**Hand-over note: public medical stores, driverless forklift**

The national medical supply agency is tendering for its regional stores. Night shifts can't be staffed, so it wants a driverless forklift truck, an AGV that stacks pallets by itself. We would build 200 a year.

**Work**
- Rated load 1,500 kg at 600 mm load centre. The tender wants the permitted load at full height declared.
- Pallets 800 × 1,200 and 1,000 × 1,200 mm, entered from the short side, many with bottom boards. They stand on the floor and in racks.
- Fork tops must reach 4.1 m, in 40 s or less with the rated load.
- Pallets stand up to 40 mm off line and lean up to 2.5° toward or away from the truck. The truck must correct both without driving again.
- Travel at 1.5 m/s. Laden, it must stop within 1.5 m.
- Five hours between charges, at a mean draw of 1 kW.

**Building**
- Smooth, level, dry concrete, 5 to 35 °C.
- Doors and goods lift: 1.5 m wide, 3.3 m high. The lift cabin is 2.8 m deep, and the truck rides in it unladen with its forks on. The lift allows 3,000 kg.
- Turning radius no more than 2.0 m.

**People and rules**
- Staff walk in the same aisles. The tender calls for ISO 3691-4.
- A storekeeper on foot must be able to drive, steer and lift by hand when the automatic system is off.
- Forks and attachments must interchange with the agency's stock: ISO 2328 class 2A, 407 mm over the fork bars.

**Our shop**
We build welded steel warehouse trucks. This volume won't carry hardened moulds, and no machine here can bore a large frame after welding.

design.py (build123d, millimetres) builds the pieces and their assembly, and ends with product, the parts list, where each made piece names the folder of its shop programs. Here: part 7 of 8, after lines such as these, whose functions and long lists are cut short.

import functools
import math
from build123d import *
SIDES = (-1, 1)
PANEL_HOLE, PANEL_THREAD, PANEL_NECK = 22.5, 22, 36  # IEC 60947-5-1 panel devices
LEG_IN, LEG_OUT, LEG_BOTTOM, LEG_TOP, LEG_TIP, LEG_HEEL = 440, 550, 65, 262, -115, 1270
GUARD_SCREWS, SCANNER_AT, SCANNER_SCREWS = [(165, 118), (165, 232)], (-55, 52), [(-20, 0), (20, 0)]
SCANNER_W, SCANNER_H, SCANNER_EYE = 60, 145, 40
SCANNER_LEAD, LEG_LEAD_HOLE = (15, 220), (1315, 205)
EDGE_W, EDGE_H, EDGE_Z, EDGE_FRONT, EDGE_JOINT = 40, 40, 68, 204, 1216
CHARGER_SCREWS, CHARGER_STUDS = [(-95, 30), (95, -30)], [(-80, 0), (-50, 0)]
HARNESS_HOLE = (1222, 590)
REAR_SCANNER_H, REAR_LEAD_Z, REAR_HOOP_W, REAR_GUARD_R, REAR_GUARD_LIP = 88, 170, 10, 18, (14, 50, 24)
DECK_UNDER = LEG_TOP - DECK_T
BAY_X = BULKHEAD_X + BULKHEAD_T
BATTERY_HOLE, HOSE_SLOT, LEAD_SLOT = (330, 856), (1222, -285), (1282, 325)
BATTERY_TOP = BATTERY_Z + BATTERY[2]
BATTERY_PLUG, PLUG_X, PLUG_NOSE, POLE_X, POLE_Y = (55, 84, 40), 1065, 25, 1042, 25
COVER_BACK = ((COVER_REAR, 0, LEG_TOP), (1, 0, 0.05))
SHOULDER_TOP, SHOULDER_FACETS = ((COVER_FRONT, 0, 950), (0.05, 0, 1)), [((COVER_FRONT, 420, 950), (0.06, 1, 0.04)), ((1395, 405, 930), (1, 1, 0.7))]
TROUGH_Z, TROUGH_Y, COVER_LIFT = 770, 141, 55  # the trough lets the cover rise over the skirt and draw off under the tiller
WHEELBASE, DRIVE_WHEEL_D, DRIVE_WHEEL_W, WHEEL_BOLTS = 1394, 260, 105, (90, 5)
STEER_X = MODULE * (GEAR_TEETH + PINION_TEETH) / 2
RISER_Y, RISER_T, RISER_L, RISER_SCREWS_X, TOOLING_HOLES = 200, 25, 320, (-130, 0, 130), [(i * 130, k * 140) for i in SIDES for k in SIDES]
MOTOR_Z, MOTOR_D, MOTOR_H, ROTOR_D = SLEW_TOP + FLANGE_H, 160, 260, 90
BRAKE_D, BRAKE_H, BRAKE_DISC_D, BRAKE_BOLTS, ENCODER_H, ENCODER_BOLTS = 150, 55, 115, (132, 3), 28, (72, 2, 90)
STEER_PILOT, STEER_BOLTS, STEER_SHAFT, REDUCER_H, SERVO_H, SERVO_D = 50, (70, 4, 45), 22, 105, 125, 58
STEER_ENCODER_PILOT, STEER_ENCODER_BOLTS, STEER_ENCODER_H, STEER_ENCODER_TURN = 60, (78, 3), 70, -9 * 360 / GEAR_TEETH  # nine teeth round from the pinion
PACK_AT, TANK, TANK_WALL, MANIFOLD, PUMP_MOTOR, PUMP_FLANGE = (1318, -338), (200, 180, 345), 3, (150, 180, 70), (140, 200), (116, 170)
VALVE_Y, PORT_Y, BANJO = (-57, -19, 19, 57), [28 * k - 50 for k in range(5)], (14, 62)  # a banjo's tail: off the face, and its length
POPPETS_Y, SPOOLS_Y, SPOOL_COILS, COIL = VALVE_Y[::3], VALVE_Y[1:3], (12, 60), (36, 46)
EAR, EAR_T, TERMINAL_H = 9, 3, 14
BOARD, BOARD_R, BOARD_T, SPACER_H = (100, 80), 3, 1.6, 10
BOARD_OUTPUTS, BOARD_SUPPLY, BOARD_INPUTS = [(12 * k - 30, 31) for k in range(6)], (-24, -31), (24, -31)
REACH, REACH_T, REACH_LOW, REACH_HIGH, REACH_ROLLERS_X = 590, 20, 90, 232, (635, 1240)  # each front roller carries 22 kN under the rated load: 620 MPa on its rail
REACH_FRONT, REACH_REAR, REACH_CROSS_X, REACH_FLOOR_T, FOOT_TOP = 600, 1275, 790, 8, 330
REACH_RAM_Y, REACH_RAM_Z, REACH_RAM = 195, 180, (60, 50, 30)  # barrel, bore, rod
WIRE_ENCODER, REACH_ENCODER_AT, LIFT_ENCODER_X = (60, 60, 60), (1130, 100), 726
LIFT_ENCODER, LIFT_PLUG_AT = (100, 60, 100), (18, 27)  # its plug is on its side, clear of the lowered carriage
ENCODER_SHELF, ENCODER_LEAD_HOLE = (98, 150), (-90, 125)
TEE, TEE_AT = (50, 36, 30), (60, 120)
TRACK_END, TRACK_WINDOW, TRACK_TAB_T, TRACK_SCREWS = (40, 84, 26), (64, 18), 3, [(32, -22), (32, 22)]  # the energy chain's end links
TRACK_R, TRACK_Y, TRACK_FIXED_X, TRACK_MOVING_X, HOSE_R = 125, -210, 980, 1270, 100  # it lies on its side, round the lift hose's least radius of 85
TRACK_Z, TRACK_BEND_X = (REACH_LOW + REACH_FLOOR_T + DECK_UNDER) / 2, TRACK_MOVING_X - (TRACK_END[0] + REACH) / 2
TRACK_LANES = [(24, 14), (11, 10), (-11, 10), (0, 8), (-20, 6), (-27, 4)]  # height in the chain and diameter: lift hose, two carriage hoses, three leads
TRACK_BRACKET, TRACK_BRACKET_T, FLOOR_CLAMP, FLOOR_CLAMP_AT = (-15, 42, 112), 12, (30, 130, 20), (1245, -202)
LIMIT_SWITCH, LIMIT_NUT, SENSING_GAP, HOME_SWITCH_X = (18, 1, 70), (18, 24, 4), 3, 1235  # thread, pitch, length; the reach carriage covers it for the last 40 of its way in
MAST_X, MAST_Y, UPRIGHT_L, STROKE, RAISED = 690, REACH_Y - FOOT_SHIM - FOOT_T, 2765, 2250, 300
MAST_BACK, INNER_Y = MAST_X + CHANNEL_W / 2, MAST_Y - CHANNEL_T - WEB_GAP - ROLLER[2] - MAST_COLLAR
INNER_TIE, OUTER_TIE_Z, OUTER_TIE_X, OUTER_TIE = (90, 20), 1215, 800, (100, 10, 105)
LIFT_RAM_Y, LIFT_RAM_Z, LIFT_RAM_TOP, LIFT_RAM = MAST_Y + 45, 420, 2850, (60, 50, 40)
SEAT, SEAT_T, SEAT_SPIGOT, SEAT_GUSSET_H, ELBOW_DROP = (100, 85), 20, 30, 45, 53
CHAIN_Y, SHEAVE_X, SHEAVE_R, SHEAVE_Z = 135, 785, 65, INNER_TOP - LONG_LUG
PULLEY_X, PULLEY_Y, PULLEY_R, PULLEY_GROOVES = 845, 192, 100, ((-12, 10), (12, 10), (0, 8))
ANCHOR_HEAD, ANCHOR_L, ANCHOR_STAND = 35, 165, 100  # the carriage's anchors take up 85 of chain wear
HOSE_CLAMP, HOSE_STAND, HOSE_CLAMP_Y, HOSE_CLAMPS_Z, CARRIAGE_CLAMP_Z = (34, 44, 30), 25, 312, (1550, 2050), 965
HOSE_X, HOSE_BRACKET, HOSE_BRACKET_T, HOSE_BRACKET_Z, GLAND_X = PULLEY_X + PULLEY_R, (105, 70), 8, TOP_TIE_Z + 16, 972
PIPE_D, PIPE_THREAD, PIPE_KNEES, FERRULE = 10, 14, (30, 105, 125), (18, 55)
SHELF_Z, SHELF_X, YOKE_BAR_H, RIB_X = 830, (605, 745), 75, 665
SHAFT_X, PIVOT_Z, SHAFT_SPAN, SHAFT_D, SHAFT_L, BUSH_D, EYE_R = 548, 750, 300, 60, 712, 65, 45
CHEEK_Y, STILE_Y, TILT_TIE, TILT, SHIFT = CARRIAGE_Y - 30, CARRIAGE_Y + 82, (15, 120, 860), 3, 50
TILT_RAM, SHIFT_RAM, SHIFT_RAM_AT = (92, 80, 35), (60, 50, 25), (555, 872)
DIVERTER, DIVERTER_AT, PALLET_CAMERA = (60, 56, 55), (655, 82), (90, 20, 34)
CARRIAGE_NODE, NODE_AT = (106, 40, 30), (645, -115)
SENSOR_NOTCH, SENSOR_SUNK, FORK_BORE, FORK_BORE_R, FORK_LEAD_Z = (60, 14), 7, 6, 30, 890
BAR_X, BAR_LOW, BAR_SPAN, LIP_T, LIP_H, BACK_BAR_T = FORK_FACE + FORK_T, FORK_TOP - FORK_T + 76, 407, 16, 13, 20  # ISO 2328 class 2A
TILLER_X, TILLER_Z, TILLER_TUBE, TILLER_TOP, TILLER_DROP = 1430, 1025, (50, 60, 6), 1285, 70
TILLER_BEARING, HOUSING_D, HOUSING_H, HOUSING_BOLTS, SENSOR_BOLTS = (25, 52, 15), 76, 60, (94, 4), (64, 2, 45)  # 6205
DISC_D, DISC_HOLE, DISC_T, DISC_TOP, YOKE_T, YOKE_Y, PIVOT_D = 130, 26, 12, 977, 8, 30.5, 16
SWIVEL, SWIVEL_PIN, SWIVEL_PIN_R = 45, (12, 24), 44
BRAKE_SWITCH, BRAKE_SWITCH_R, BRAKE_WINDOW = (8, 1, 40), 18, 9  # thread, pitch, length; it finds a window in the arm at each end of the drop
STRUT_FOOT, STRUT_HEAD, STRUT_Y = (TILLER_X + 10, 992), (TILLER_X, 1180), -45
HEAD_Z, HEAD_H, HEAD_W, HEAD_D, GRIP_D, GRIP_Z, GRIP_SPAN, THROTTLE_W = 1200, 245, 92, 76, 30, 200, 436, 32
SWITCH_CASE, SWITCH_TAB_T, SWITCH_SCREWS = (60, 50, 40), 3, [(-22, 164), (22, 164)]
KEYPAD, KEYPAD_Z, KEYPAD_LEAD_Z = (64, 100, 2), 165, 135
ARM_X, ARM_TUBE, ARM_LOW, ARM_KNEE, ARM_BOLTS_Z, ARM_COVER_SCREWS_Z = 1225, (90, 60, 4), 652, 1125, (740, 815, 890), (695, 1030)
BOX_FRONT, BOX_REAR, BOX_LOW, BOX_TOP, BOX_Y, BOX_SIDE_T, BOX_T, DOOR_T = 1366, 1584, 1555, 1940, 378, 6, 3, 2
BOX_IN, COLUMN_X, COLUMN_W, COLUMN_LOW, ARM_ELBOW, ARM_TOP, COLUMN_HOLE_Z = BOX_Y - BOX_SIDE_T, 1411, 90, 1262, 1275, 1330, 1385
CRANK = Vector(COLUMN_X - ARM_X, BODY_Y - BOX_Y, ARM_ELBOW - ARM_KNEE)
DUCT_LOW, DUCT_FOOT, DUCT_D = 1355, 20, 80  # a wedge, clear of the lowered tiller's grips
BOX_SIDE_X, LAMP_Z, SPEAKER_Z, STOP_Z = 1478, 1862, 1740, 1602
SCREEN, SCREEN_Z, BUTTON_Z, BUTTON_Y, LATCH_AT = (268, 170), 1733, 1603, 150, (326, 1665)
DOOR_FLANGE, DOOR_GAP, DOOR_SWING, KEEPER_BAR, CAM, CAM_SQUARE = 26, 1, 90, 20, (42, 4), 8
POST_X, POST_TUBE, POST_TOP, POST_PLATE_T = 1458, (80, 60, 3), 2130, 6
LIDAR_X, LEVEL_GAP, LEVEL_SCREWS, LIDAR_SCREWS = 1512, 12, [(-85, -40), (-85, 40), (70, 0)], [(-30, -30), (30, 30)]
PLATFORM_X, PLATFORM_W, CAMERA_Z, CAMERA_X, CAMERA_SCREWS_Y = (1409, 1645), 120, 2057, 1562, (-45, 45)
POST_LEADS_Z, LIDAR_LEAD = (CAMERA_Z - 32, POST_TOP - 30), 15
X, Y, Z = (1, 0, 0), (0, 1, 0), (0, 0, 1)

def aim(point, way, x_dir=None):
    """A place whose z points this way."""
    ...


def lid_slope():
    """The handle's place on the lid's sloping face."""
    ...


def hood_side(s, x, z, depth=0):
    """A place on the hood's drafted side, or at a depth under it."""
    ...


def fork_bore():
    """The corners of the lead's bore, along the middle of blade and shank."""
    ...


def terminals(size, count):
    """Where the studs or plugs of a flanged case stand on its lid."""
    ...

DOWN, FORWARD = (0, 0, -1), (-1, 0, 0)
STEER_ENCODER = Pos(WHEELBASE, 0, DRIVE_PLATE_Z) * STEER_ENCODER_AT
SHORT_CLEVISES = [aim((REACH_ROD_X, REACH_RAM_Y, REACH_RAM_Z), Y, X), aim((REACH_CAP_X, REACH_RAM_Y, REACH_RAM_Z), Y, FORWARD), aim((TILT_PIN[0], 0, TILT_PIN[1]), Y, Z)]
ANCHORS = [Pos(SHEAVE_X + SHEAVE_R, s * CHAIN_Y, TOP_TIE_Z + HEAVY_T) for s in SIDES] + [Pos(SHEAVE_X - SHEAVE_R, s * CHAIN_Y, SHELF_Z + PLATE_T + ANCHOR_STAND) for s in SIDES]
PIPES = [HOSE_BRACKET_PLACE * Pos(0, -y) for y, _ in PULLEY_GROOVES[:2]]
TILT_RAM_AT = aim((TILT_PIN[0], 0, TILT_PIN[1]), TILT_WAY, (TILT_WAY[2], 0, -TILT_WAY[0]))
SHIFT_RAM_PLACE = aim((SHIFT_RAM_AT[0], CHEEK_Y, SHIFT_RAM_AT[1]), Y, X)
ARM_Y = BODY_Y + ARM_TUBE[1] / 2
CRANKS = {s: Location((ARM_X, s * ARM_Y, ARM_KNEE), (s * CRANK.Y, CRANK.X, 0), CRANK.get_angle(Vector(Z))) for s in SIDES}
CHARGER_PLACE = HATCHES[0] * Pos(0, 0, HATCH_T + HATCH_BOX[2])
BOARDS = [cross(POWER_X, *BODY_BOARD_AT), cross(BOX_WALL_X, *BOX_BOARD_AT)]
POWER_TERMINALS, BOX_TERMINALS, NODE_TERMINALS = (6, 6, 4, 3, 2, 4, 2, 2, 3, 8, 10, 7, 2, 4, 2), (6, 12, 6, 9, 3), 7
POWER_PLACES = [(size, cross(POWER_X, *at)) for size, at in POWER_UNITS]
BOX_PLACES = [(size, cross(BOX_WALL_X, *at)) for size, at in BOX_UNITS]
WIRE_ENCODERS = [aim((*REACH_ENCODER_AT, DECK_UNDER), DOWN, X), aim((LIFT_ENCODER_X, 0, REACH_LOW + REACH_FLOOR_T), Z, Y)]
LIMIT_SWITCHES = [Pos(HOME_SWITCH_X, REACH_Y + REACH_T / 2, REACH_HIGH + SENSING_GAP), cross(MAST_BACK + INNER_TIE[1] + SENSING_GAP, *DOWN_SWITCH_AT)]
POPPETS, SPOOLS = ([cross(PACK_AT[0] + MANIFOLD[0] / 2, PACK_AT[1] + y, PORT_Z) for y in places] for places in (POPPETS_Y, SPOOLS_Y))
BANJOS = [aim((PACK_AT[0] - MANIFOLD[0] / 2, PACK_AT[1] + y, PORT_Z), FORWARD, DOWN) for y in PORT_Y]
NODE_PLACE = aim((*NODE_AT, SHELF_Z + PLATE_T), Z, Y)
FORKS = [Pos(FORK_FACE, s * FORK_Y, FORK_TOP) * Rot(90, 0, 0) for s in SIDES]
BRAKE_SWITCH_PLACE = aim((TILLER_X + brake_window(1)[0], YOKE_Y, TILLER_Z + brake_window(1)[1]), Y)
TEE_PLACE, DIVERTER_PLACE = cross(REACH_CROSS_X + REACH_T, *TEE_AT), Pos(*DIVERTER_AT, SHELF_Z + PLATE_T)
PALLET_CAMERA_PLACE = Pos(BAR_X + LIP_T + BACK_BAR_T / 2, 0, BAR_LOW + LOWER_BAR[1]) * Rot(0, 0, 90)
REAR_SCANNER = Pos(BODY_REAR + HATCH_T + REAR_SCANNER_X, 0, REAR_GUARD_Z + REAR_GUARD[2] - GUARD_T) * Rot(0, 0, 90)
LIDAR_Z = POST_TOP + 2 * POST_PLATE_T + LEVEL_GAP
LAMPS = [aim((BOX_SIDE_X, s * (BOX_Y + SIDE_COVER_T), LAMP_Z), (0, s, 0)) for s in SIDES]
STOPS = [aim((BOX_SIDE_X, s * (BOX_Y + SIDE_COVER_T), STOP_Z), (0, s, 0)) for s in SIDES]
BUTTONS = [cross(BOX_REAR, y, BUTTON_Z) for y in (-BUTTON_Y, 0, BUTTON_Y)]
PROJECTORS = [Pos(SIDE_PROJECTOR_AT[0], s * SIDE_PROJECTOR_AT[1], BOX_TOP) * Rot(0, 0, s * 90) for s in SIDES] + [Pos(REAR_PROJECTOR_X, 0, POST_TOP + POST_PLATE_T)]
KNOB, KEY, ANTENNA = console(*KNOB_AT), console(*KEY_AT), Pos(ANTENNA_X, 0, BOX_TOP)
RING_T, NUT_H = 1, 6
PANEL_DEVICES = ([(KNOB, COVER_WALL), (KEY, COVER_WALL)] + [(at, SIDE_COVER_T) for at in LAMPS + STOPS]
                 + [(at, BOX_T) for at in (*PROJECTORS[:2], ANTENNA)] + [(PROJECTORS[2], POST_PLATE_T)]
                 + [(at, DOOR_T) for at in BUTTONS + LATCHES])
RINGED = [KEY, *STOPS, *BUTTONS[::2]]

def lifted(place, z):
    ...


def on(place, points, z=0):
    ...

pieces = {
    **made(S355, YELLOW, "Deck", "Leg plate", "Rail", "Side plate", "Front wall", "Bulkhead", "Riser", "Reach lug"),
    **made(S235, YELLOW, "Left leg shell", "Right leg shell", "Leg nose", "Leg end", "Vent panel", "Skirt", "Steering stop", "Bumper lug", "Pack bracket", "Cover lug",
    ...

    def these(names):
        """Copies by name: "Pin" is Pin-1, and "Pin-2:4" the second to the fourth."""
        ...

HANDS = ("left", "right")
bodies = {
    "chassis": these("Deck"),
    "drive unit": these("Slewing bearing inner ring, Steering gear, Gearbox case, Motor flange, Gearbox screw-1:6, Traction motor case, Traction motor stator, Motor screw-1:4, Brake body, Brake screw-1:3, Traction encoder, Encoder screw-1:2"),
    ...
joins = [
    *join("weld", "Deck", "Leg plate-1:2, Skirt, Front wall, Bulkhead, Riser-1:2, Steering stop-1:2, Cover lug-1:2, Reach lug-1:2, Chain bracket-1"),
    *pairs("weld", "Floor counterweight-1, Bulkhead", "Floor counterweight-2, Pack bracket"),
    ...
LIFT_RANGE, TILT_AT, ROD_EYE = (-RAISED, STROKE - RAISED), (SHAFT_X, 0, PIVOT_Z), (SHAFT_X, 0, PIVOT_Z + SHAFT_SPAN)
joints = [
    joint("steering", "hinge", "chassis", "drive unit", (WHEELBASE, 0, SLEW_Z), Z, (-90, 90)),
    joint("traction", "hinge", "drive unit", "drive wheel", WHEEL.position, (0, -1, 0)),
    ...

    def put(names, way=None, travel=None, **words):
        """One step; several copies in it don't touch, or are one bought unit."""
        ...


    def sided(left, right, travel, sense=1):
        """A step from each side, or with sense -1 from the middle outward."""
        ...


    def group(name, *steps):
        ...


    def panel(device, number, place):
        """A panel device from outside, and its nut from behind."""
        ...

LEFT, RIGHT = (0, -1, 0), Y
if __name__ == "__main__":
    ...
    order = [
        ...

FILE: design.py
        *group("lid", put("Battery lid"), put("Sheet nut-5:6", -lid_slope().z_axis.direction, 160), put("Lid handle", lid_slope().z_axis.direction, 40), put("Handle screw-1:2", lid_slope().z_axis.direction, 20)),
        *put("@lid", Z, 200), *put("Lid screw-1:2", Z, 25), *put("Lid screw-3:4", FORWARD, 20),
        *group("gantry", put("Box shell"), put("Mounting plate", X, 240), sided("Box side-1", "Box side-2", 40), sided("Side cover-1", "Side cover-2", 30),
               put("Column duct-1:2", DOWN, 320), put("Door keeper-1:2", X, 60), sided("Left arm top", "Right arm top", 80), put("Left crank, Right crank", DOWN, 120),
               put("Left arm, Right arm", DOWN, 120), put("Post nut-1:4, Sheet nut-7:10", path=[[0, 0, -3], [200, 0, 0]]), sided("Column grommet-1", "Column grommet-2", 30), put("Box grommet-1:3", Z, 20),
               sided("Rivet nut-1:2", "Rivet nut-3:4", 20), *[put(f"Rivet nut-{2 * k + 3}:{2 * k + 4}", CRANKS[s].y_axis.direction * s, 20) for k, s in enumerate(SIDES, 1)],
               put("Navigation computer, Safety controller, Network switch, Fuse block, Power injector, Board spacer-5:8", X, 240), put("Box unit screw-1:10", X, 240), put("IO board-2", X, 240), put("Board screw-5:8", X, 240),
               put("Speaker-1:2", X, 180), sided("Speaker screw-1", "Speaker screw-2", 25), sided("Legend ring-2", "Legend ring-3", 20),
               *[panel(name, number, PANEL_DEVICES[number - 1][0]) for number, name in enumerate(these("Signal lamp-1:2, Emergency stop button-1:2, Line projector-1:2, Antenna"), 3)],
               group("post", put("Post foot"), put("Sensor post", Z, 40), put("Post platform", Z, 40), put("Camera shelf", X, 170), put("Cable bush-4:5", X, 170), put("Obstacle camera", X, 140), put("Camera screw-1:2", Z, 25)),
               put("@post", Z, 100), put("Post screw-1:4", Z, 25), panel("Line projector-3", 10, PROJECTORS[2]), put("Levelling spacer-1:3, Cable bush-6", Z, 30),
               group("lidar", put("Levelling plate"), put("Navigation lidar, Lidar window", Z, 30), put("Lidar screw-1:2", DOWN, 25)), put("@lidar", Z, 80), put("Levelling screw-1:3", Z, 40),
               group("door", put("Box door"), put("Sheet nut-1:4", path=[[0, 0, -3], [-40, 0, 0]]), put("Touch screen, Screen glass", X, 60), put("Screen screw-1:4", FORWARD, 60), put("Legend ring-4:5", X, 20),
                     *[panel(name, number, PANEL_DEVICES[number - 1][0]) for number, name in enumerate([*these("Key switch-2, Reset button, Mode switch"), *[f"Door latch-{k}, Latch handle-{k}" for k in (1, 2)]], 11)],
                     put("Latch cam-1:2", FORWARD, 20), put("Cam screw-1:2", FORWARD, 20)),
               put("@door", path=[[0, 0, KEEPER_BAR + 5], [80, 0, 0]]), *[put(f"Roof hinge leaf-{k}, Door hinge leaf-{k}", Z, 20) for k in (1, 2)], put("Door screw-1:8", Z, 20)),
        *put("@gantry", Z, 900), *sided("Arm bolt-1:3", "Arm bolt-4:6", 90), *sided("Arm cover-1", "Arm cover-2", 30), *sided("Arm cover screw-1:2", "Arm cover screw-3:4", 25),
        *[step for k, s in enumerate(SIDES, 1) for name in (f"Crank cover-{k}", f"Arm cover screw-{2 * k + 3}:{2 * k + 4}") for step in put(name, CRANKS[s].y_axis.direction * s, 30)],
        *group("charging hatch", put("Hatch plate"), put("Hatch box", LEFT, 30), put("Charging plate, Charging contact-1:2, Pilot contact-1:2", LEFT, 30), put("Charging plate screw-1:2", RIGHT, 50)),
        *sided("@charging hatch", "Blanking plate", 120), *sided("Hatch screw-1:4", "Hatch screw-5:8", 60),
        *[step for k, (s, hand) in enumerate(zip(SIDES, HANDS), 1) for step in (
            *group(f"{hand} guard", put(f"{hand.title()} guard wall"), put(f"Guard top-{k}", Z, 30), put(f"Guard foot-{k}", DOWN, 30), put(f"Leg safety scanner-{k}", (0, -s, 0), 100), put(f"Scanner screw-{2 * k - 1}:{2 * k}", Z, 25)),
            *put(f"Cable bush-{k}", (0, s, 0), 20), *put(f"@{hand} guard", (0, s, 0), 60), *put(f"Guard screw-{2 * k - 1}:{2 * k}", (0, s, 0), 25), *put(f"Side safety edge-{k}", (0, s, 0), 60), *put(f"Edge screw-{3 * k - 2}:{3 * k}", (0, s, 0), 60))],
        *put("Bumper carrier", X, 450), *put("Bumper screw-1:8", Z, 30), *put("Rear safety edge", X, 560), *put("Edge screw-7:10", Z, 30),
        *group("rear hatch", put("Rear hatch"), put("Hatch nut-1:2", FORWARD, 20)), *put("@rear hatch", path=[[0, 0, 25], [120, 0, 0]]), *put("Rear hatch screw-1:4", X, 25),
        *put("Rear guard", X, 120), *put("Rear guard screw-1:2, Cable bush-3", X, 120), *put("Rear scanner", X, 100), *put("Scanner screw-5:6", Z, 25),
        *group("cover", put("Rear cover"), put("Knob ring, Legend ring-1, Rating plate", KEY.z_axis.direction, 30), panel("Emergency disconnect", 1, KNOB), panel("Key switch-1", 2, KEY)),
        *put("@cover", path=[[0, 0, COVER_LIFT], [420, 0, 0]]), *put("Cover washer-1:2", SHOULDER_TOP[1], 20), *put("Cover screw-1:2", SHOULDER_TOP[1], 30), *put("Cover washer-3:4", COVER_BACK[1], 20), *put("Cover screw-3:4", COVER_BACK[1], 30),
        *put("Tiller hood", X, 360),
        *[step for k, s in enumerate(SIDES, 1) for name in (f"Cover washer-{2 * k + 3}:{2 * k + 4}", f"Hood screw-{2 * k - 1}:{2 * k}") for step in put(name, hood_side(s, 0, 0).z_axis.direction, 25)],
    ]

    def cable(d, finish, *way, radius=0):
        """A cable along corners, each rounded to a little over three diameters. A body's name holds for what follows it; a place is a terminal, left along its z."""
        body, corners = "chassis", []
        for item in way:
            if isinstance(item, str):
                body = item
            elif isinstance(item, Location):
                stub = [(body, item.position), (body, lifted(item, 4 * d).position)]
                corners += stub[::-1] if corners else stub
            else:
                corners.append((body, Vector(item)))
        legs = [b - a for (_, a), (_, b) in zip(corners, corners[1:])]
        through = [(*corners[0], legs[0])]
        for k, ((body, corner), a, b) in enumerate(zip(corners[1:], legs, legs[1:])):
            room = min(a.length * (0.48 if k else 0.96), b.length * (0.48 if k < len(legs) - 2 else 0.96))
            setback = min(max(radius, 3.3 * d) * math.tan(math.radians(a.get_angle(b) / 2)), room)
            through += [(body, corner - a.normalized() * setback, a), (body, corner + b.normalized() * setback, b)] if setback > 0.5 else [(body, corner, b)]
        through.append((*corners[-1], legs[-1]))
        return {"d": d, "finish": finish, "through": [[body, [round(v, 1) for v in point], [round(v, 3) for v in heading.normalized()]] for body, point, heading in through]}

    def plugs(size, place, count):
        return on(place, terminals(size, count), size[2] + TERMINAL_H)

    def lugs(unit):
        """Where the cable lugs lie on the studs of a unit on the power plate."""
        size, place = POWER_PLACES[unit]
        return [at.position for at in on(place, terminals(size, POWER_TERMINALS[unit]), size[2] + TERMINAL_H / 2)]

    def sockets(unit):
        return plugs(*POWER_PLACES[unit], POWER_TERMINALS[unit])

    def at(point, x=None, y=None, z=None):
        """The point, or a place's point, with some of its coordinates changed."""
        point = point.position if isinstance(point, Location) else Vector(point)
        return tuple(old if new is None else new for old, new in zip(point, (x, y, z)))

    def neck(place, ring=0):
        return lifted(place, ring - PANEL_NECK) * Rot(180, 0, 0)

    def board_plugs(place):
        return on(place, [BOARD_SUPPLY, BOARD_INPUTS, *BOARD_OUTPUTS], SPACER_H + BOARD_T)

    RUBBER, RED, ORANGE, CORD = "black rubber", "#b8281e rubber", "#e07818 rubber", "#55585c rubber"
    PUMP, TRACTION, SERVO, MAIN, FUSED, CONTROL, CONTROL_FUSE, STEERING_FUSE, SECOND = map(lugs, range(9))
    (RELAY, BUS, JUNCTION), COVER_PLUGS = map(sockets, (9, 10, 11)), lugs(12)
    BUS_LUGS, KEY_SWITCHED, KEY_FUSE = map(lugs, (10, 13, 14))
    BODY_BUS, _, *BODY_OUT = board_plugs(BOARDS[0])
    BOX_BUS, BOX_INPUT, *BOX_OUT = board_plugs(BOARDS[1])
    PC, SAFETY, NETWORK, FEED, HYBRID = (plugs(size, place, count) for (size, place), count in zip(BOX_PLACES, BOX_TERMINALS))
    NODE, (DIVERTER_PLUG,), (CAMERA_PLUG,) = plugs(CARRIAGE_NODE, NODE_PLACE, NODE_TERMINALS), plugs(DIVERTER, DIVERTER_PLACE, 1), plugs(PALLET_CAMERA, PALLET_CAMERA_PLACE, 1)
    WIRE_PLUGS = [*plugs(WIRE_ENCODER, WIRE_ENCODERS[0], 1), (WIRE_ENCODERS[1] * Pos(-LIFT_ENCODER[0] / 2 - TERMINAL_H, *LIFT_PLUG_AT)).position]
    POLES = [(PLUG_X + BATTERY_PLUG[0], BATTERY_HOLE[0] + s * POLE_Y, BATTERY_HOLE[1]) for s in SIDES]
    CHARGING_POLES = [(POLE_X, -BATTERY_HOLE[0] - s * POLE_Y, BATTERY_TOP + 16) for s in SIDES]
    LUG_X, OVER_X, TRUNK_Z, LOOP_Z = PUMP[0].X, PUMP[0].X + 18, 785, 752
    LEAD_Z, ENCODER_PLUG_Z = LOOP_Z + 8, MOTOR_Z + MOTOR_H + BRAKE_H + 18
    PORTS = [(place * Pos(BANJO[1], 0, BANJO[0])).position for place in BANJOS]
    RISE_X, TEE_FACE, ELBOW_Z, CLEAR_X = 845, REACH_CROSS_X + REACH_T + TEE[2], LIFT_RAM_Z - SEAT_T - ELBOW_DROP, 1476
    FIXED_RUN, MOVING_RUN, FLOOR_RUN, DECK_RUN = TRACK_Y + TRACK_R, TRACK_Y - TRACK_R, REACH_LOW + REACH_FLOOR_T + FLOOR_CLAMP[2] / 2, DECK_UNDER - 6
    FRONT_ROW, REAR_ROW, SLOT_TOP, WALL_RUN = HOSE_SLOT[0] - 8, HOSE_SLOT[0] + 9, LEG_TOP + 70, BAY_X + 6
    TRACK_DROPS = [(FRONT_ROW, HOSE_SLOT[1] - 29 + lane, SLOT_TOP) for lane, _ in TRACK_LANES[:4]]
    BACK_RUN_X, NODE_RUN_Z = PULLEY_X - PULLEY_R, 950
    COILS = [lifted(valve, start + COIL[1] / 2).position + (0, 0, COIL[0] / 2) for valves, starts in ((POPPETS, SPOOL_COILS[:1]), (SPOOLS, SPOOL_COILS)) for valve in valves for start in starts]

    def gantry(s, dx, dy):
        """From the bay through the side plate, up inside the arm, slantwise through the column into its duct, and into the control box."""
        arm, top, duct = s * (ARM_Y + dy), s * (ARM_Y - CRANK.Y + dy), s * (BOX_IN - DUCT_D / 2 + dy)
        (x, z), column = HARNESS_HOLE, COLUMN_X + dx
        return [(x + dx, arm, z - dy), (ARM_X + dx, arm, z + 90), (ARM_X + dx, arm, ARM_KNEE), (column, top, ARM_ELBOW), (column, top, COLUMN_HOLE_Z - 20 + dy / 2),
                (column, s * (BOX_IN - DUCT_FOOT + dy), COLUMN_HOLE_Z + 14 + dy / 2), (column, duct, BOX_LOW - 30), (column, duct, BOX_LOW + 45)]

    def half_round(a, b, way):
        """On the reach carriage: half a circle that leaves a along this way, and ends at b."""
        middle, spoke, way = (Vector(a) + Vector(b)) / 2, (Vector(a) - Vector(b)) / 2, Vector(way)
        return [["outer mast", [round(v, 1) for v in middle + spoke * math.cos(t) + way * spoke.length * math.sin(t)], [round(v, 3) for v in way * math.cos(t) - spoke.normalized() * math.sin(t)]]
                for t in (math.radians(45 * k) for k in range(1, 5))]

    def track(z):
        """Round the energy chain's bend, from its fixed run to its moving one."""
        return half_round((TRACK_BEND_X, FIXED_RUN, z), (TRACK_BEND_X, MOVING_RUN, z), FORWARD)

    def from_slot(k, finish, *start, radius=0):
        """Down through the deck's left slot, and in two wide bends over what moves there to the energy chain's fixed end."""
        (lane, d), drop = TRACK_LANES[k], TRACK_DROPS[k]
        z, upper = TRACK_Z + lane, cable(d, finish, *start, at(drop, z=SLOT_TOP + 50), drop, radius=radius)
        lower = cable(d, finish, drop, at(drop, z=z + 20), (FRONT_ROW, FIXED_RUN, z + 20), (TRACK_FIXED_X + 30, FIXED_RUN, z), (TRACK_BEND_X, FIXED_RUN, z), radius=TRACK_R)
        return {**upper, "through": upper["through"] + lower["through"][1:]}

    def from_right(k, *start):
        """Under the deck from the right side to the energy chain's fixed end."""
        lane, d = TRACK_LANES[k]
        return cable(d, CORD, *start, (TRACK_FIXED_X + 100, FIXED_RUN, TRACK_Z + lane), (TRACK_BEND_X, FIXED_RUN, TRACK_Z + lane))

    def from_port(k, port):
        return from_slot(k, RUBBER, port, port - (0, 0, 40), radius=HOSE_R)

    def in_track(k, line, *end, radius=0):
        """On along a lane of the energy chain, and round behind its moving end to run forward through the clamp on the reach carriage's floor."""
        lane, d = TRACK_LANES[k]
        out = (TRACK_MOVING_X + TRACK_END[0] / 2, MOVING_RUN, TRACK_Z + lane)
        back = at(out, y=FLOOR_CLAMP_AT[1] + 2 * lane, z=FLOOR_RUN)
        floor = cable(d, line["finish"], "outer mast", back, at(back, x=FLOOR_CLAMP_AT[0] - 75), *end, radius=radius)
        return {**line, "through": line["through"] + track(out[2]) + [["outer mast", list(out), list(X)]] + half_round(out, back, X) + floor["through"][1:]}

    def over_wheel(x, y, r):
        """Half round a wheel under the crown plate."""
        return [["inner mast", [round(x + r * math.cos(a), 1), y, round(SHEAVE_Z + r * math.sin(a), 1)], [round(-math.sin(a), 3), 0, round(math.cos(a), 3)]] for a in (math.radians(45 * k) for k in range(5))]

    def up_mast(groove, line, *end):
        """To the hose bracket: through the energy chain, and up through the clamps on the right upright."""
        offset, _ = PULLEY_GROOVES[groove]
        y, clamped = -15 - 2 * offset, [(MAST_BACK + HOSE_STAND, HOSE_CLAMP_Y - offset, z + s * 80) for s, z in zip(SIDES, HOSE_CLAMPS_Z)]
        return in_track(groove + 1, line, (RISE_X + 160, y, FLOOR_RUN), (RISE_X, y, FLOOR_RUN), (RISE_X, y, OUTER_TIE_Z - 350), (RISE_X, HOSE_CLAMP_Y - 46 - offset, OUTER_TIE_Z + 100), *clamped, *end, radius=HOSE_R)

    def over_pulley(groove, line, *end):
        """On from the hose bracket: over the pulley, and down through the carriage's clamp."""
        y = PULLEY_Y - PULLEY_GROOVES[groove][0]
        down = cable(line["d"], line["finish"], "carriage", (BACK_RUN_X, y, CARRIAGE_CLAMP_Z), at(end[0], y=y), *end)
        return {**line, "through": line["through"] + over_wheel(PULLEY_X, y, PULLEY_R) + down["through"]}

    def from_leg(s, dz, top):
        """Out of a leg's hollow behind the rail, over the energy chain on the left, and up through the deck."""
        x, z = LEG_LEAD_HOLE
        slot, high = (LEAD_SLOT[0] + dz, LEAD_SLOT[1] + 10) if s > 0 else (REAR_ROW - 3, HOSE_SLOT[1] - 38 + dz), z + 16 + dz
        return [(x, s * (LEG_IN + 40), z + dz), (x, s * 405, z + dz), (x, s * 360, high), (*slot, high), (*slot, top if s > 0 else LEG_TOP + 30)]

    def on_panel(d, a, b):
        """From socket to socket over the power plate's units: up, then across."""
        rise, run = b.position.Z - a.position.Z, b.position.Y - a.position.Y
        return cable(d, CORD, a, *[at(lifted(a, 4 * d), z=b.position.Z)] * (min(abs(rise), abs(run)) > 7 * d), b)

    def over_drive(y, z, behind, end):
        """Straight across the steering axis to a tie behind it, so that steering bends the cable and doesn't pull it; then round to its terminal."""
        x = WHEELBASE + behind - y
        return [(OVER_X, y, z), "drive unit", (x, y, z), at(end, x=x), end]

    def in_box(d, a, *way):
        """From a plug on the box's front wall, clear of the units there."""
        last = way[-1]
        on_wall = last.position.X < CLEAR_X - 20 and abs(last.z_axis.direction.X) > 0.9
        return cable(d, CORD, a.position, at(a, x=CLEAR_X), *way[:-1], *([at(last, x=CLEAR_X), last.position] if on_wall else [last]))

    def to_door(d, plug, y, end):
        """Along the hinge line, where the lead twists as the door swings up, and down the door's back."""
        x, z, start = BOX_REAR - 66, BOX_TOP - 25, y + math.copysign(150, y)
        return cable(d, CORD, plug.position, at(plug, x=CLEAR_X), (x, start, z - 45), (x, start, z), "door", (x, y, z), at(end, x=x, y=y, z=at(end)[2] + 45), at(end, x=x), end)

    def to_box(s, dx, dy, plug):
        return [(HARNESS_HOLE[0] + dx, s * 405, HARNESS_HOLE[1] - dy), *gantry(s, dx, dy), (CLEAR_X + 15, s * 290, 1690), at(plug, x=CLEAR_X + 15), plug.position]

    def fork_lead(s, place, plug):
        """Through the fork's bore, and over the tilt tie."""
        *bore, top = [(place * Pos(*corner)).position for corner in fork_bore()]
        inside = cable(3, RUBBER, "fork frame", *bore, top - (0, 0, 40), radius=FORK_BORE_R)
        outside = cable(3, RUBBER, "fork frame", top - (0, 0, 20), top, at(top, y=s * 110), (BAR_X, s * 110, NODE_RUN_Z + 15), *[(BAR_X, -100, NODE_RUN_Z + 15)] * (s > 0), (SHAFT_X, -75 + 5 * s, NODE_RUN_Z + 15),
                        "carriage", at(plug, z=NODE_RUN_Z + 15), plug.position)
        return {**inside, "through": inside["through"] + outside["through"]}

    # Rails: 24 V, 290 A when it lifts, drives and steers at once, from the battery's plug through the 300 A fuse and the two 400 A contactors in series to both inverters, and on through the 50 A fuse
    # to the steering driver; 24 V, 12 A (14 at the most) from the main fuse through the 20 A fuse, the key relay and the converter to the bus block; 24 V, 0.1 A through the 2 A fuse and the key switch
    # to the key relay's coil; 24 V, 7 A and CAN from the bus block up the left arm to the box's fuse block; 3.3 V, 0.5 A on each board. No rail returns through the frame.
    # Fuse block, a lead each: computer 4 A, box board 4 A, safety controller with its scanners, encoders and switches 3 A, power injector 3 A, network switch, screen, lidar and obstacle camera 1 A each.
    # The charging plate feeds the battery's own fused port, which is dead until the pilot contacts close; the pilot wires lie in the sleeves of its two leads
    # Traction motor and its encoder's second output: traction inverter, by the loop over the motor; its brake output passes the stop relay. Pump motor: pump inverter, with one lead for speed sensor and thermistor.
    # Steering motor and its encoder: steering driver, one hybrid cable. Body board: the six valve coils; its supply comes from the stop relay, its CAN from the bus block, and both meet in one plug.
    # Box board: outputs 1 to 3 switch red, amber and green of both lamps, which share their plus; 4 both side projectors, 5 the rear one, 6 both speakers. It reads the door's key.
    # Battery management, by the plug's auxiliary contacts, tiller head, tiller encoder, draw-wire encoders and pressure sensor: CAN, from the bus block.
    # Data of lidar, obstacle camera and carriage node: network switch. The node, on a hybrid Ethernet and 24 V lead from the injector, serves the pallet camera, both fork tip sensors, both cylinder encoders and the diverter.
    # Safety controller, two channels each: three scanners, traction and steering encoders, two stop buttons, reset, mode switch and, by the safety terminals, three edges and the tiller's brake, reach home and
    # mast down switches. It picks the scanners' fields by speed, direction and steering angle, and trips above 0.3 m/s unless the mast is both down and home. The field on the side that leads is never muted
    # above 0.1 m/s, from which the laden truck stops in 14, within an edge's give. Its outputs run through a cable of their own and the knob's two contacts to the stop relay, which drops both contactors,
    # the brake's coil and the valves' supply, and stays off until both mirror contacts have closed.
    # Oil: the pump runs only while a valve is open, and its speed meters the flow. The 2/2 valve raises and the proportional valve lowers. One 4/3 valve works the reach cylinder both ways, the other the
    # carriage's two hoses, where the diverter chooses tilt or side shift. The lift hose is EN 857 1SC DN 8, 215 bar, least radius 85, with steel pipes on from the tee; the others are thermoplastic, 210 bar, least radius 3 d.
    # The CAN leads of the drives and of the draw-wire encoders are looped from plug to plug, and cable ties are left off
    cables = [
        # Power
        cable(12, RED, POLES[0], at(POLES[0], x=LUG_X), FUSED[1]),
        cable(12, RUBBER, POLES[1], at(POLES[1], x=OVER_X), at(POLES[1], x=OVER_X, z=655), (OVER_X, TRACTION[4].Y, 655), TRACTION[4]),
        cable(12, RED, FUSED[0], SECOND[2]),
        cable(12, RED, SECOND[0], MAIN[2]),
        cable(12, RED, MAIN[0], TRACTION[5]),
        cable(12, RED, TRACTION[5], at(TRACTION[5], z=490), at(PUMP[4], z=490), PUMP[4]),
        cable(12, RUBBER, TRACTION[4], at(TRACTION[4], z=515), at(PUMP[5], z=515), PUMP[5]),
        cable(6, RED, MAIN[0], STEERING_FUSE[1]),
        cable(6, RED, STEERING_FUSE[0], at(STEERING_FUSE[0], z=645), at(SERVO[0], z=645), SERVO[0]),
        cable(6, RUBBER, TRACTION[4], at(TRACTION[4], z=635), at(SERVO[1], z=635), SERVO[1]),
        *[cable(11, ORANGE, PUMP[k], at(PUMP[k], z=z), at(PUMP[k], x=PACK_AT[0] + 20, z=z), (PACK_AT[0] + 20, PACK_AT[1] + PUMP_MOTOR[0] / 2 - 3, z)) for k, z in enumerate((705, 723, 741))],
        *[cable(9, ORANGE, TRACTION[k], at(TRACTION[k], x=OVER_X, z=660), *over_drive(10 * (k - 1), LOOP_Z, 86, (WHEELBASE + 12 * (k - 1), 92, 725 - 11 * k)), (WHEELBASE + 12 * (k - 1), 92, MOTOR_Z + 220)) for k in range(3)],
        cable(8, ORANGE, SERVO[2], at(SERVO[2], x=1292), at(SERVO[2], x=1326, y=RISER_Y), at(SERVO[2], x=WHEELBASE + STEER_X, y=RISER_Y), (WHEELBASE + STEER_X, SERVO_D / 2, SERVO[2].Z)),
        # Charging
        *[cable(10, colour, post.position, at(post, y=-420), at(post, y=-420, z=BATTERY_TOP + 55), at(pole, z=BATTERY_TOP + 55), pole) for colour, post, pole in zip((RED, RUBBER), on(CHARGER_PLACE, CHARGER_STUDS, -14), CHARGING_POLES)],
        # Control supply and CAN
        cable(6, RED, FUSED[0], at(CONTROL_FUSE[1], z=FUSED[0].Z), CONTROL_FUSE[1]),
        cable(5, RED, CONTROL_FUSE[0], at(CONTROL_FUSE[0], y=25), KEY_SWITCHED[3]),
        cable(5, RED, KEY_SWITCHED[1], CONTROL[1]),
        cable(3, RED, CONTROL_FUSE[0], KEY_FUSE[1]),
        cable(3, RED, KEY_FUSE[0], at(KEY_FUSE[0], z=TRUNK_Z), at(COVER_PLUGS[1], z=TRUNK_Z), COVER_PLUGS[1]),
        cable(6, CORD, neck(KEY, RING_T), (1385, -225, TRUNK_Z + 10), (1310, -225, TRUNK_Z), sockets(12)[1]),
        cable(3, RED, COVER_PLUGS[1], KEY_SWITCHED[0]),
        cable(3, RUBBER, KEY_SWITCHED[2], CONTROL[2]),
        cable(5, RUBBER, CONTROL[2], PUMP[5]),
        cable(6, RED, CONTROL[3], BUS_LUGS[4]),
        cable(6, RUBBER, CONTROL[0], at(CONTROL[0], z=660), at(BUS_LUGS[3], z=660), BUS_LUGS[3]),
        cable(5, CORD, BUS[1], sockets(0)[3]),
        cable(5, CORD, BUS_LUGS[9], at(BUS_LUGS[9], z=457), at(BODY_BUS * Pos(5, 0), x=LUG_X, z=457), at(BODY_BUS * Pos(5, 0), x=LUG_X), (BODY_BUS * Pos(5, 0)).position),
        cable(5, CORD, (PLUG_X + BATTERY_PLUG[0], *BATTERY_HOLE), (1310, *BATTERY_HOLE), (1310, 150, BATTERY_HOLE[1] - 60), (1310, 150, 475), BUS[7]),
        cable(5, CORD, sockets(0)[3], at(lifted(sockets(0)[3], 20), z=815), (PACK_AT[0] - 29, PACK_AT[1] + PUMP_MOTOR[0] / 2 - 7, 815)),
        *[cable(5, CORD, a, at(a, z=625), at(b, z=625), b) for a, b in ((PUMP[3], TRACTION[3]), (TRACTION[3], SERVO[3]))],
        cable(5, CORD, TRACTION[3], at(TRACTION[3], x=OVER_X, z=650), at(TRACTION[3], x=OVER_X, z=LEAD_Z), *over_drive(0, LEAD_Z, 54, (WHEELBASE, 50, ENCODER_PLUG_Z)), (WHEELBASE, 29, ENCODER_PLUG_Z)),
        # Stop circuit, brake and valves
        cable(8, RUBBER, RELAY[7], at(lifted(RELAY[7], 32), y=340, z=560), *to_box(1, 4.5, -4, SAFETY[6])),
        cable(5, CORD, neck(KNOB, RING_T), (1368, -240, 895), (1300, -200, TRUNK_Z), sockets(12)[0]),
        cable(5, CORD, COVER_PLUGS[0], at(COVER_PLUGS[0], y=-200), (LUG_X, -200, 405), at(lugs(9)[0], z=405), lugs(9)[0]),
        cable(5, CORD, RELAY[1], at(lifted(RELAY[1], 20), z=LEAD_Z), *over_drive(6, LEAD_Z, 54, (WHEELBASE - 5, 58, LOOP_Z)), (WHEELBASE - 5, 58, MOTOR_Z + MOTOR_H + BRAKE_H)),
        on_panel(5, RELAY[2], sockets(1)[3]), on_panel(6, RELAY[3], BUS[8]), on_panel(5, RELAY[4], sockets(3)[1]), on_panel(5, RELAY[5], sockets(8)[1]),
        cable(6, CORD, RELAY[6], at(lifted(RELAY[6], 24), z=BODY_BUS.position.Z), at(BODY_BUS, x=lifted(RELAY[6], 24).position.X), BODY_BUS.position),
        *[cable(4, CORD, out.position, at(out, x=1234), at(out, x=1234, z=z), (1234, -195, z), (1350, -195, z), (1390, -195, z + 65), at(coil, y=-195, z=z + 65), at(coil, z=z + 65), coil)
          for out, coil, z in zip(BODY_OUT, sorted(COILS, key=lambda coil: -coil.Y), range(623, 653, 5))],
        # Tiller
        cable(6, CORD, BUS[5], (1293, 110, 500), (1293, 110, 838), (TILLER_X, -1.5, 838), "tiller swivel", (TILLER_X, -1.5, DISC_TOP + 8), "tiller",
              (TILLER_X - 14, 0, TILLER_Z - 12), (TILLER_X - 14, 0, TILLER_Z + 20), (TILLER_X, 0, TILLER_Z + 70), (TILLER_X, 0, HEAD_Z + GRIP_Z - SWITCH_CASE[1] / 2)),
        cable(3, CORD, "tiller", (TILLER_X - HEAD_D / 2, 0, HEAD_Z + KEYPAD_LEAD_Z), (TILLER_X - 10, 0, HEAD_Z + KEYPAD_LEAD_Z), (TILLER_X - 10, 0, HEAD_Z + GRIP_Z - SWITCH_CASE[1] / 2)),
        cable(4, CORD, BUS[6], (1285, 100, 490), (1285, 100, 876), (1330, 0, 876), (TILLER_X - HOUSING_D / 2, 0, 876)),
        cable(3, CORD, JUNCTION[0], (1300, 118, 520), (1300, 118, 830), (TILLER_X, 3.5, 830), "tiller swivel", (TILLER_X, 3.5, DISC_TOP + 8), (TILLER_X - 54, 3.5, DISC_TOP + 8), (TILLER_X - 54, 48, DISC_TOP + 8),
              lifted(BRAKE_SWITCH_PLACE, BRAKE_SWITCH[2] + 12.5).position - (30, 0, 20), lifted(BRAKE_SWITCH_PLACE, BRAKE_SWITCH[2] + 0.5)),
        # Gantry harness, scanners and edges
        cable(10, RUBBER, BUS_LUGS[0], at(BUS_LUGS[0], y=-150), at(BUS_LUGS[0], x=WALL_RUN, y=-260), at(BUS_LUGS[0], x=WALL_RUN, y=-405), *to_box(-1, -5, -3, FEED[0])),

        cable(5, RUBBER, "drive unit", (WHEELBASE, -29, ENCODER_PLUG_Z), *over_drive(-6, LEAD_Z, 54, (WHEELBASE, -50, ENCODER_PLUG_Z))[:1:-1], "chassis", (OVER_X, -6, LEAD_Z), (1300, -85, LEAD_Z),
              (1300, -85, 465), (1280, -195, 465), (WALL_RUN, -260, 465), (WALL_RUN, -420, 465), (HARNESS_HOLE[0] - 7, -420, HARNESS_HOLE[1] - 6), *to_box(-1, -7, 6, SAFETY[9])[1:]),
        cable(5, RUBBER, lifted(STEER_ENCODER, STEER_ENCODER_H), (1440, -195, 471), (1280, -195, 455), (WALL_RUN, -260, 455), (WALL_RUN, -420, 455), (HARNESS_HOLE[0] + 7, -420, 490),
              (HARNESS_HOLE[0] + 7, -420, HARNESS_HOLE[1] - 6), *to_box(-1, 7, 6, SAFETY[10])[1:]),
        cable(4, RUBBER, lifted(LIMIT_SWITCHES[0], LIMIT_SWITCH[2]), at(lifted(JUNCTION[6], 16), z=380), JUNCTION[6]),
        cable(8, RUBBER, JUNCTION[1], at(lifted(JUNCTION[1], 32), y=350, z=540), *to_box(1, -4.5, -4, SAFETY[7])),
        *[cable(6, RUBBER, (SCANNER_AT[0] + SCANNER_W / 2, s * (LEG_OUT + SCANNER_AT[1]), SCANNER_LEAD[1]), (SCANNER_LEAD[0], s * (LEG_OUT + SCANNER_AT[1]), SCANNER_LEAD[1]), (SCANNER_LEAD[0], s * 510, SCANNER_LEAD[1]),
                (1150, s * 510, SCANNER_LEAD[1]), *from_leg(s, 5, 480), *[(REAR_ROW, -405, 400)] * (s < 0), *to_box(s, -4 * (s > 0), 5, SAFETY[3 + (s > 0)])) for s in SIDES],
        cable(6, RUBBER, at(REAR_SCANNER, x=REAR_SCANNER.position.X - SCANNER_W / 2, z=REAR_LEAD_Z), (1620, 0, REAR_LEAD_Z), (1620, 100, 142), (1620, 245, 142), (1590, 262, 220), (1340, 262, 220),
              (LEAD_SLOT[0] + 8, 290, 220), (LEAD_SLOT[0] + 8, 290, 480), *to_box(1, 4, 5, SAFETY[5])),
        *[cable(4, RUBBER, (x, s * LEG_OUT, EDGE_Z - 10), (x, s * (LEG_IN + 45), EDGE_Z - 10), (x, s * (LEG_IN + 45), 150), *from_leg(s, dz, 340), *way, at(lifted(plug, 16), z=395), plug)
          for s, x, dz, way, plug in ((-1, EDGE_JOINT - 30, -3, [(REAR_ROW - 6, -355, 305), (WALL_RUN, -355, 335), (WALL_RUN, -300, 395), (WALL_RUN, 260, 395)], JUNCTION[3]),
                                      (1, EDGE_JOINT - 30, -3, [], JUNCTION[4]), (1, EDGE_JOINT + 30, -8, [], JUNCTION[5]))],
        # Control box
        *[in_box(5, outlet, unit) for outlet, unit in zip(FEED[1:6], (BOX_BUS, PC[0], HYBRID[1], NETWORK[5], SAFETY[11]))], in_box(5, NETWORK[4], HYBRID[2]),
        to_door(4, FEED[8], 30, (BOX_REAR - 42, 30, SCREEN_Z)),
        in_box(4, FEED[6], (CLEAR_X, -2, 1850), (POST_X - 6, -2, 1905), (POST_X - 6, -1, POST_TOP - 26), (LIDAR_X + LIDAR_LEAD - 4, -1, POST_TOP - 26), aim((LIDAR_X + LIDAR_LEAD - 4, -1, LIDAR_Z), DOWN)),
        in_box(4, FEED[7], (CLEAR_X, 14, 1850), (POST_X - 3, 9, 1905), (POST_X, 4, CAMERA_Z - 30), aim((CAMERA_X - 30, 4, CAMERA_Z - 30), FORWARD)),
        in_box(6, PC[1], NETWORK[0]), in_box(5, PC[4], SAFETY[0]), in_box(4, NETWORK[3], (1500, 20, 1840), neck(ANTENNA)),
        *[in_box(4, SAFETY[k], (1500, s * 280, STOP_Z + 60), neck(place, RING_T)) for k, (s, place) in enumerate(zip(SIDES, STOPS), 1)],
        *[in_box(4, colour, (1490, s * 270, 1800 + 5 * k), neck(place)) for k, colour in enumerate(BOX_OUT[:3], 1) for s, place in zip(SIDES, LAMPS)],
        *[in_box(4, BOX_OUT[3], (1490, s * 270, 1800), neck(place)) for s, place in zip(SIDES, PROJECTORS)],
        *[in_box(3, BOX_OUT[5], aim((BOX_SIDE_X, s * (BOX_IN - 32), SPEAKER_Z), (0, -s, 0))) for s in SIDES],
        to_door(6, PC[2], -60, (BOX_REAR - 42, -60, SCREEN_Z)),
        *[to_door(3, plug, y, neck(place, RING_T * (place in RINGED)).position) for plug, y, place in zip((BOX_INPUT, SAFETY[8], SAFETY[8]), (-100, 60, 100), BUTTONS)],
        in_box(5, NETWORK[1], (CLEAR_X, 0, 1865), (POST_X + 2, 0, 1915), (POST_X, 2, POST_TOP - 30), (LIDAR_X + LIDAR_LEAD, 2, POST_TOP - 30), aim((LIDAR_X + LIDAR_LEAD, 0, LIDAR_Z), DOWN)),
        in_box(5, NETWORK[2], (CLEAR_X, 8, 1865), (POST_X + 6, 7, 1915), (POST_X + 8, 0, CAMERA_Z - 32), aim((CAMERA_X - 30, 0, CAMERA_Z - 32), FORWARD)),
        in_box(4, BOX_OUT[4], (CLEAR_X, -8, 1865), (POST_X + 2, -7, 1915), (POST_X, -3, POST_TOP - 30), (1550, -3, POST_TOP - 30), (1590, 0, POST_TOP - 47), neck(PROJECTORS[2])),
        # The two BL544 leaf chains and the energy chain's two side bands are drawn round
        *[{"d": 14, "finish": "blackened steel", "through": [["outer mast", list(lifted(ANCHORS[k], ANCHOR_HEAD).position), list(Z)], *over_wheel(SHEAVE_X, s * CHAIN_Y, SHEAVE_R),
                                                             ["carriage", list(lifted(ANCHORS[k + 2], ANCHOR_HEAD).position), list(DOWN)]]} for k, s in enumerate(SIDES)],
        *[{"d": 10, "finish": "black plastic", "through": [["chassis", [TRACK_FIXED_X - TRACK_END[0] / 2, FIXED_RUN, z], list(FORWARD)], *track(z), ["outer mast", [TRACK_MOVING_X - TRACK_END[0] / 2, MOVING_RUN, z], list(X)]]}
          for z in (TRACK_Z + s * (TRACK_END[1] + TRACK_WINDOW[0]) / 4 for s in SIDES)],
        # Wires of the encoders: the lift's runs to the carriage, so a slack chain shows
        cable(1, "steel", "outer mast", at(lifted(WIRE_ENCODERS[1], LIFT_ENCODER[2]), y=20), "carriage", (LIFT_ENCODER_X, 20, SHELF_Z)),
        cable(1, "steel", (REACH_ENCODER_AT[0] - WIRE_ENCODER[0] / 2, REACH_ENCODER_AT[1], 220), "outer mast", (REACH_CROSS_X + REACH_T, REACH_ENCODER_AT[1], 220)),
        # Hoses
        in_track(0, from_port(0, PORTS[2]), (RISE_X + 160, TEE_AT[0], FLOOR_RUN), (TEE_FACE + 40, *TEE_AT), (TEE_FACE, *TEE_AT), radius=HOSE_R),
        *[cable(12, "zinc steel", "outer mast", (TEE_FACE - 12, TEE_AT[0] + s * 14, TEE_AT[1] + TEE[1] / 2), (TEE_FACE - 12, TEE_AT[0] + s * 14, ELBOW_Z + 10), (TEE_FACE - 12, s * LIFT_RAM_Y, ELBOW_Z), (MAST_X + 75, s * LIFT_RAM_Y, ELBOW_Z)) for s in SIDES],
        *[cable(11, RUBBER, PORTS[k], PORTS[k] - (0, 0, 40), (REAR_ROW, y, 460), (REAR_ROW, y, z), (REAR_ROW, -60, z), (x, 60, z), "reach barrel", (x, 140, z), (x, REACH_RAM_Y - 12, z), radius=75)
          for k, x, y, z in ((3, 1190, -293, 208), (4, 1208, -279, 221))],
        *[up_mast(k, from_port(k + 1, PORTS[1 - k]), place * Pos(0, HOSE_CLAMP_Y - PULLEY_Y, -PIPE_KNEES[2] - FERRULE[1]) * Rot(180, 0, 0)) for k, place in enumerate(PIPES)],
        *[over_pulley(k, cable(PIPE_D, RUBBER, "outer mast", lifted(place, HOSE_BRACKET_T + FERRULE[1])), (BACK_RUN_X, DIVERTER_AT[1], z), (DIVERTER_AT[0] + DIVERTER[0] / 2, DIVERTER_AT[1], z))
          for k, (place, z) in enumerate(zip(PIPES, (876, 900)))],
        *[cable(8, RUBBER, "carriage", DIVERTER_PLACE * Pos(15, dy, DIVERTER[2]), "tilt barrel", at(port, y=DIVERTER_AT[1] + dy), port.position) for dy, port in ((-20, TILT_RAM_AT * Pos(50, 14, 70)), (20, TILT_RAM_AT * Pos(50, 14, 120)))],
        *[cable(8, RUBBER, "carriage", at(DIVERTER_PLACE * Pos(-15, dy, DIVERTER[2])), at(DIVERTER_PLACE * Pos(-15, dy), z=965), "tilt frame", *way, (SHIFT_RAM_AT[0], way[-1][1], SHIFT_RAM_AT[1] + SHIFT_RAM[0] / 2))
          for dy, way in ((-20, [(SHIFT_RAM_AT[0], 62, 935), (SHIFT_RAM_AT[0], CHEEK_Y - 180, 932)]), (20, [(SHIFT_RAM_AT[0], CHEEK_Y - 43, 965)]))],
        # Leads to mast and carriage
        over_pulley(2, up_mast(2, from_slot(3, CORD, *to_box(-1, 5, -3, HYBRID[0])[::-1], (FRONT_ROW - 3, -395, 510), (FRONT_ROW - 4, -330, 450)),
                               (MAST_BACK + HOSE_STAND, HOSE_CLAMP_Y, HOSE_CLAMPS_Z[1] + 140), (GLAND_X, PULLEY_Y, HOSE_BRACKET_Z - 150), (GLAND_X, PULLEY_Y, HOSE_BRACKET_Z + 50), (HOSE_X, PULLEY_Y, HOSE_BRACKET_Z + 120)),
                    (BACK_RUN_X, -40, 888), at(NODE[4], x=BACK_RUN_X, z=NODE_RUN_Z), at(NODE[4], z=NODE_RUN_Z), NODE[4].position),
        in_track(4, from_right(4, WIRE_PLUGS[0]),
                 (RISE_X + 160, ENCODER_LEAD_HOLE[0], FLOOR_RUN), (RISE_X + 25, ENCODER_LEAD_HOLE[0], FLOOR_RUN), (RISE_X - 15, *ENCODER_LEAD_HOLE),
                 at(WIRE_PLUGS[1], y=ENCODER_LEAD_HOLE[0]), WIRE_PLUGS[1]),
        in_track(5, from_right(5, JUNCTION[2], at(lifted(JUNCTION[2], 16), z=380), (1276, 300, 340), (1276, 300, DECK_RUN), (1245, 150, DECK_RUN), (1170, 20, DECK_RUN)),
                 (RISE_X + 160, -110, FLOOR_RUN), (RISE_X - 15, -110, FLOOR_RUN), (RISE_X - 15, -110, 260), (RISE_X + 24, -200, 300), lifted(LIMIT_SWITCHES[1], LIMIT_SWITCH[2])),
        cable(4, CORD, "outer mast", (TEE_FACE - 12, TEE_AT[0] - TEE[0] / 2, 131), (TEE_FACE - 12, ENCODER_LEAD_HOLE[0] + 7, 131), at(WIRE_PLUGS[1], y=ENCODER_LEAD_HOLE[0] + 7), WIRE_PLUGS[1]),
        cable(5, CORD, WIRE_PLUGS[0], (1280, 281, 143), (1280, 281, 398), (1280, -20, 398), at(lifted(BUS[2], 20), z=398), BUS[2]),
        cable(4, CORD, "carriage", DIVERTER_PLUG.position, at(DIVERTER_PLUG, z=NODE_RUN_Z), (BACK_RUN_X - 10, 60, NODE_RUN_Z), (BACK_RUN_X - 10, -60, NODE_RUN_Z), at(NODE[6], z=NODE_RUN_Z), NODE[6].position),
        cable(4, CORD, "carriage", NODE[5].position, at(NODE[5], z=1040), "tilt barrel", (TILT_RAM_AT * Pos(85, 0, 110)).position, (TILT_RAM_AT * Pos(60, 0, 110)).position),
        cable(4, CORD, "carriage", NODE[3].position, at(NODE[3], z=NODE_RUN_Z), "tilt frame", at(NODE[3], x=SHIFT_RAM_AT[0], z=NODE_RUN_Z), at(NODE[3], x=SHIFT_RAM_AT[0], z=SHIFT_RAM_AT[1]), lifted(SHIFT_RAM_PLACE, -190).position),
        cable(5, CORD, "carriage", NODE[2].position, at(NODE[2], z=NODE_RUN_Z + 30), "fork frame", (SHAFT_X, -80, NODE_RUN_Z + 30), at(CAMERA_PLUG, y=-60, z=NODE_RUN_Z + 30), at(CAMERA_PLUG, z=920), CAMERA_PLUG.position),
        *[fork_lead(s, place, plug) for s, place, plug in zip(SIDES, FORKS, NODE)],
    ]

    product = {
        "name": "Autonomous reach stacker (forklift AGV)",
        "yearly": 200,
        "pieces": pieces,
        "bodies": bodies,
        "joins": joins,
        "joints": joints,
        "stops": [
            {"joint": "reach", "at": REACH, "between": ["Reach cylinder rod-1", "Reach cylinder barrel-1"]},
            {"joint": "reach", "at": 0, "between": ["Reach cylinder rod-1", "Reach cylinder barrel-1"]},
            *[{"joint": "lift", "at": end, "between": ["Lift cylinder rod-1", "Lift cylinder barrel-1"]} for end in LIFT_RANGE],
            *[{"joint": "side shift", "at": s * SHIFT, "between": ["Shift cylinder rod-1", "Shift cylinder barrel-1"]} for s in SIDES],
            *[{"joint": "tiller swivel", "at": s * SWIVEL, "between": ["Swivel stop pin-3", f"Swivel stop pin-{k}"]} for k, s in enumerate(SIDES, 1)],
            *[{"joint": "tiller", "at": end, "between": ["Tiller arm-1", "Tiller stop-1"]} for end in (0, TILLER_DROP)],
            {"joint": "door", "at": 0, "between": ["Box door-1", "Door keeper-1"]},
        ],
        "loops": [
            {"between": ["reach rod", "outer mast"], "at": list(SHORT_CLEVISES[0].position), "axis": list(Y)},
            {"between": ["tilt rod", "tilt frame"], "at": list(ROD_EYE), "axis": list(Y)},
            {"between": ["gas spring tube", "tiller"], "at": [STRUT_HEAD[0], STRUT_Y, STRUT_HEAD[1]], "axis": list(Y)},
        ],
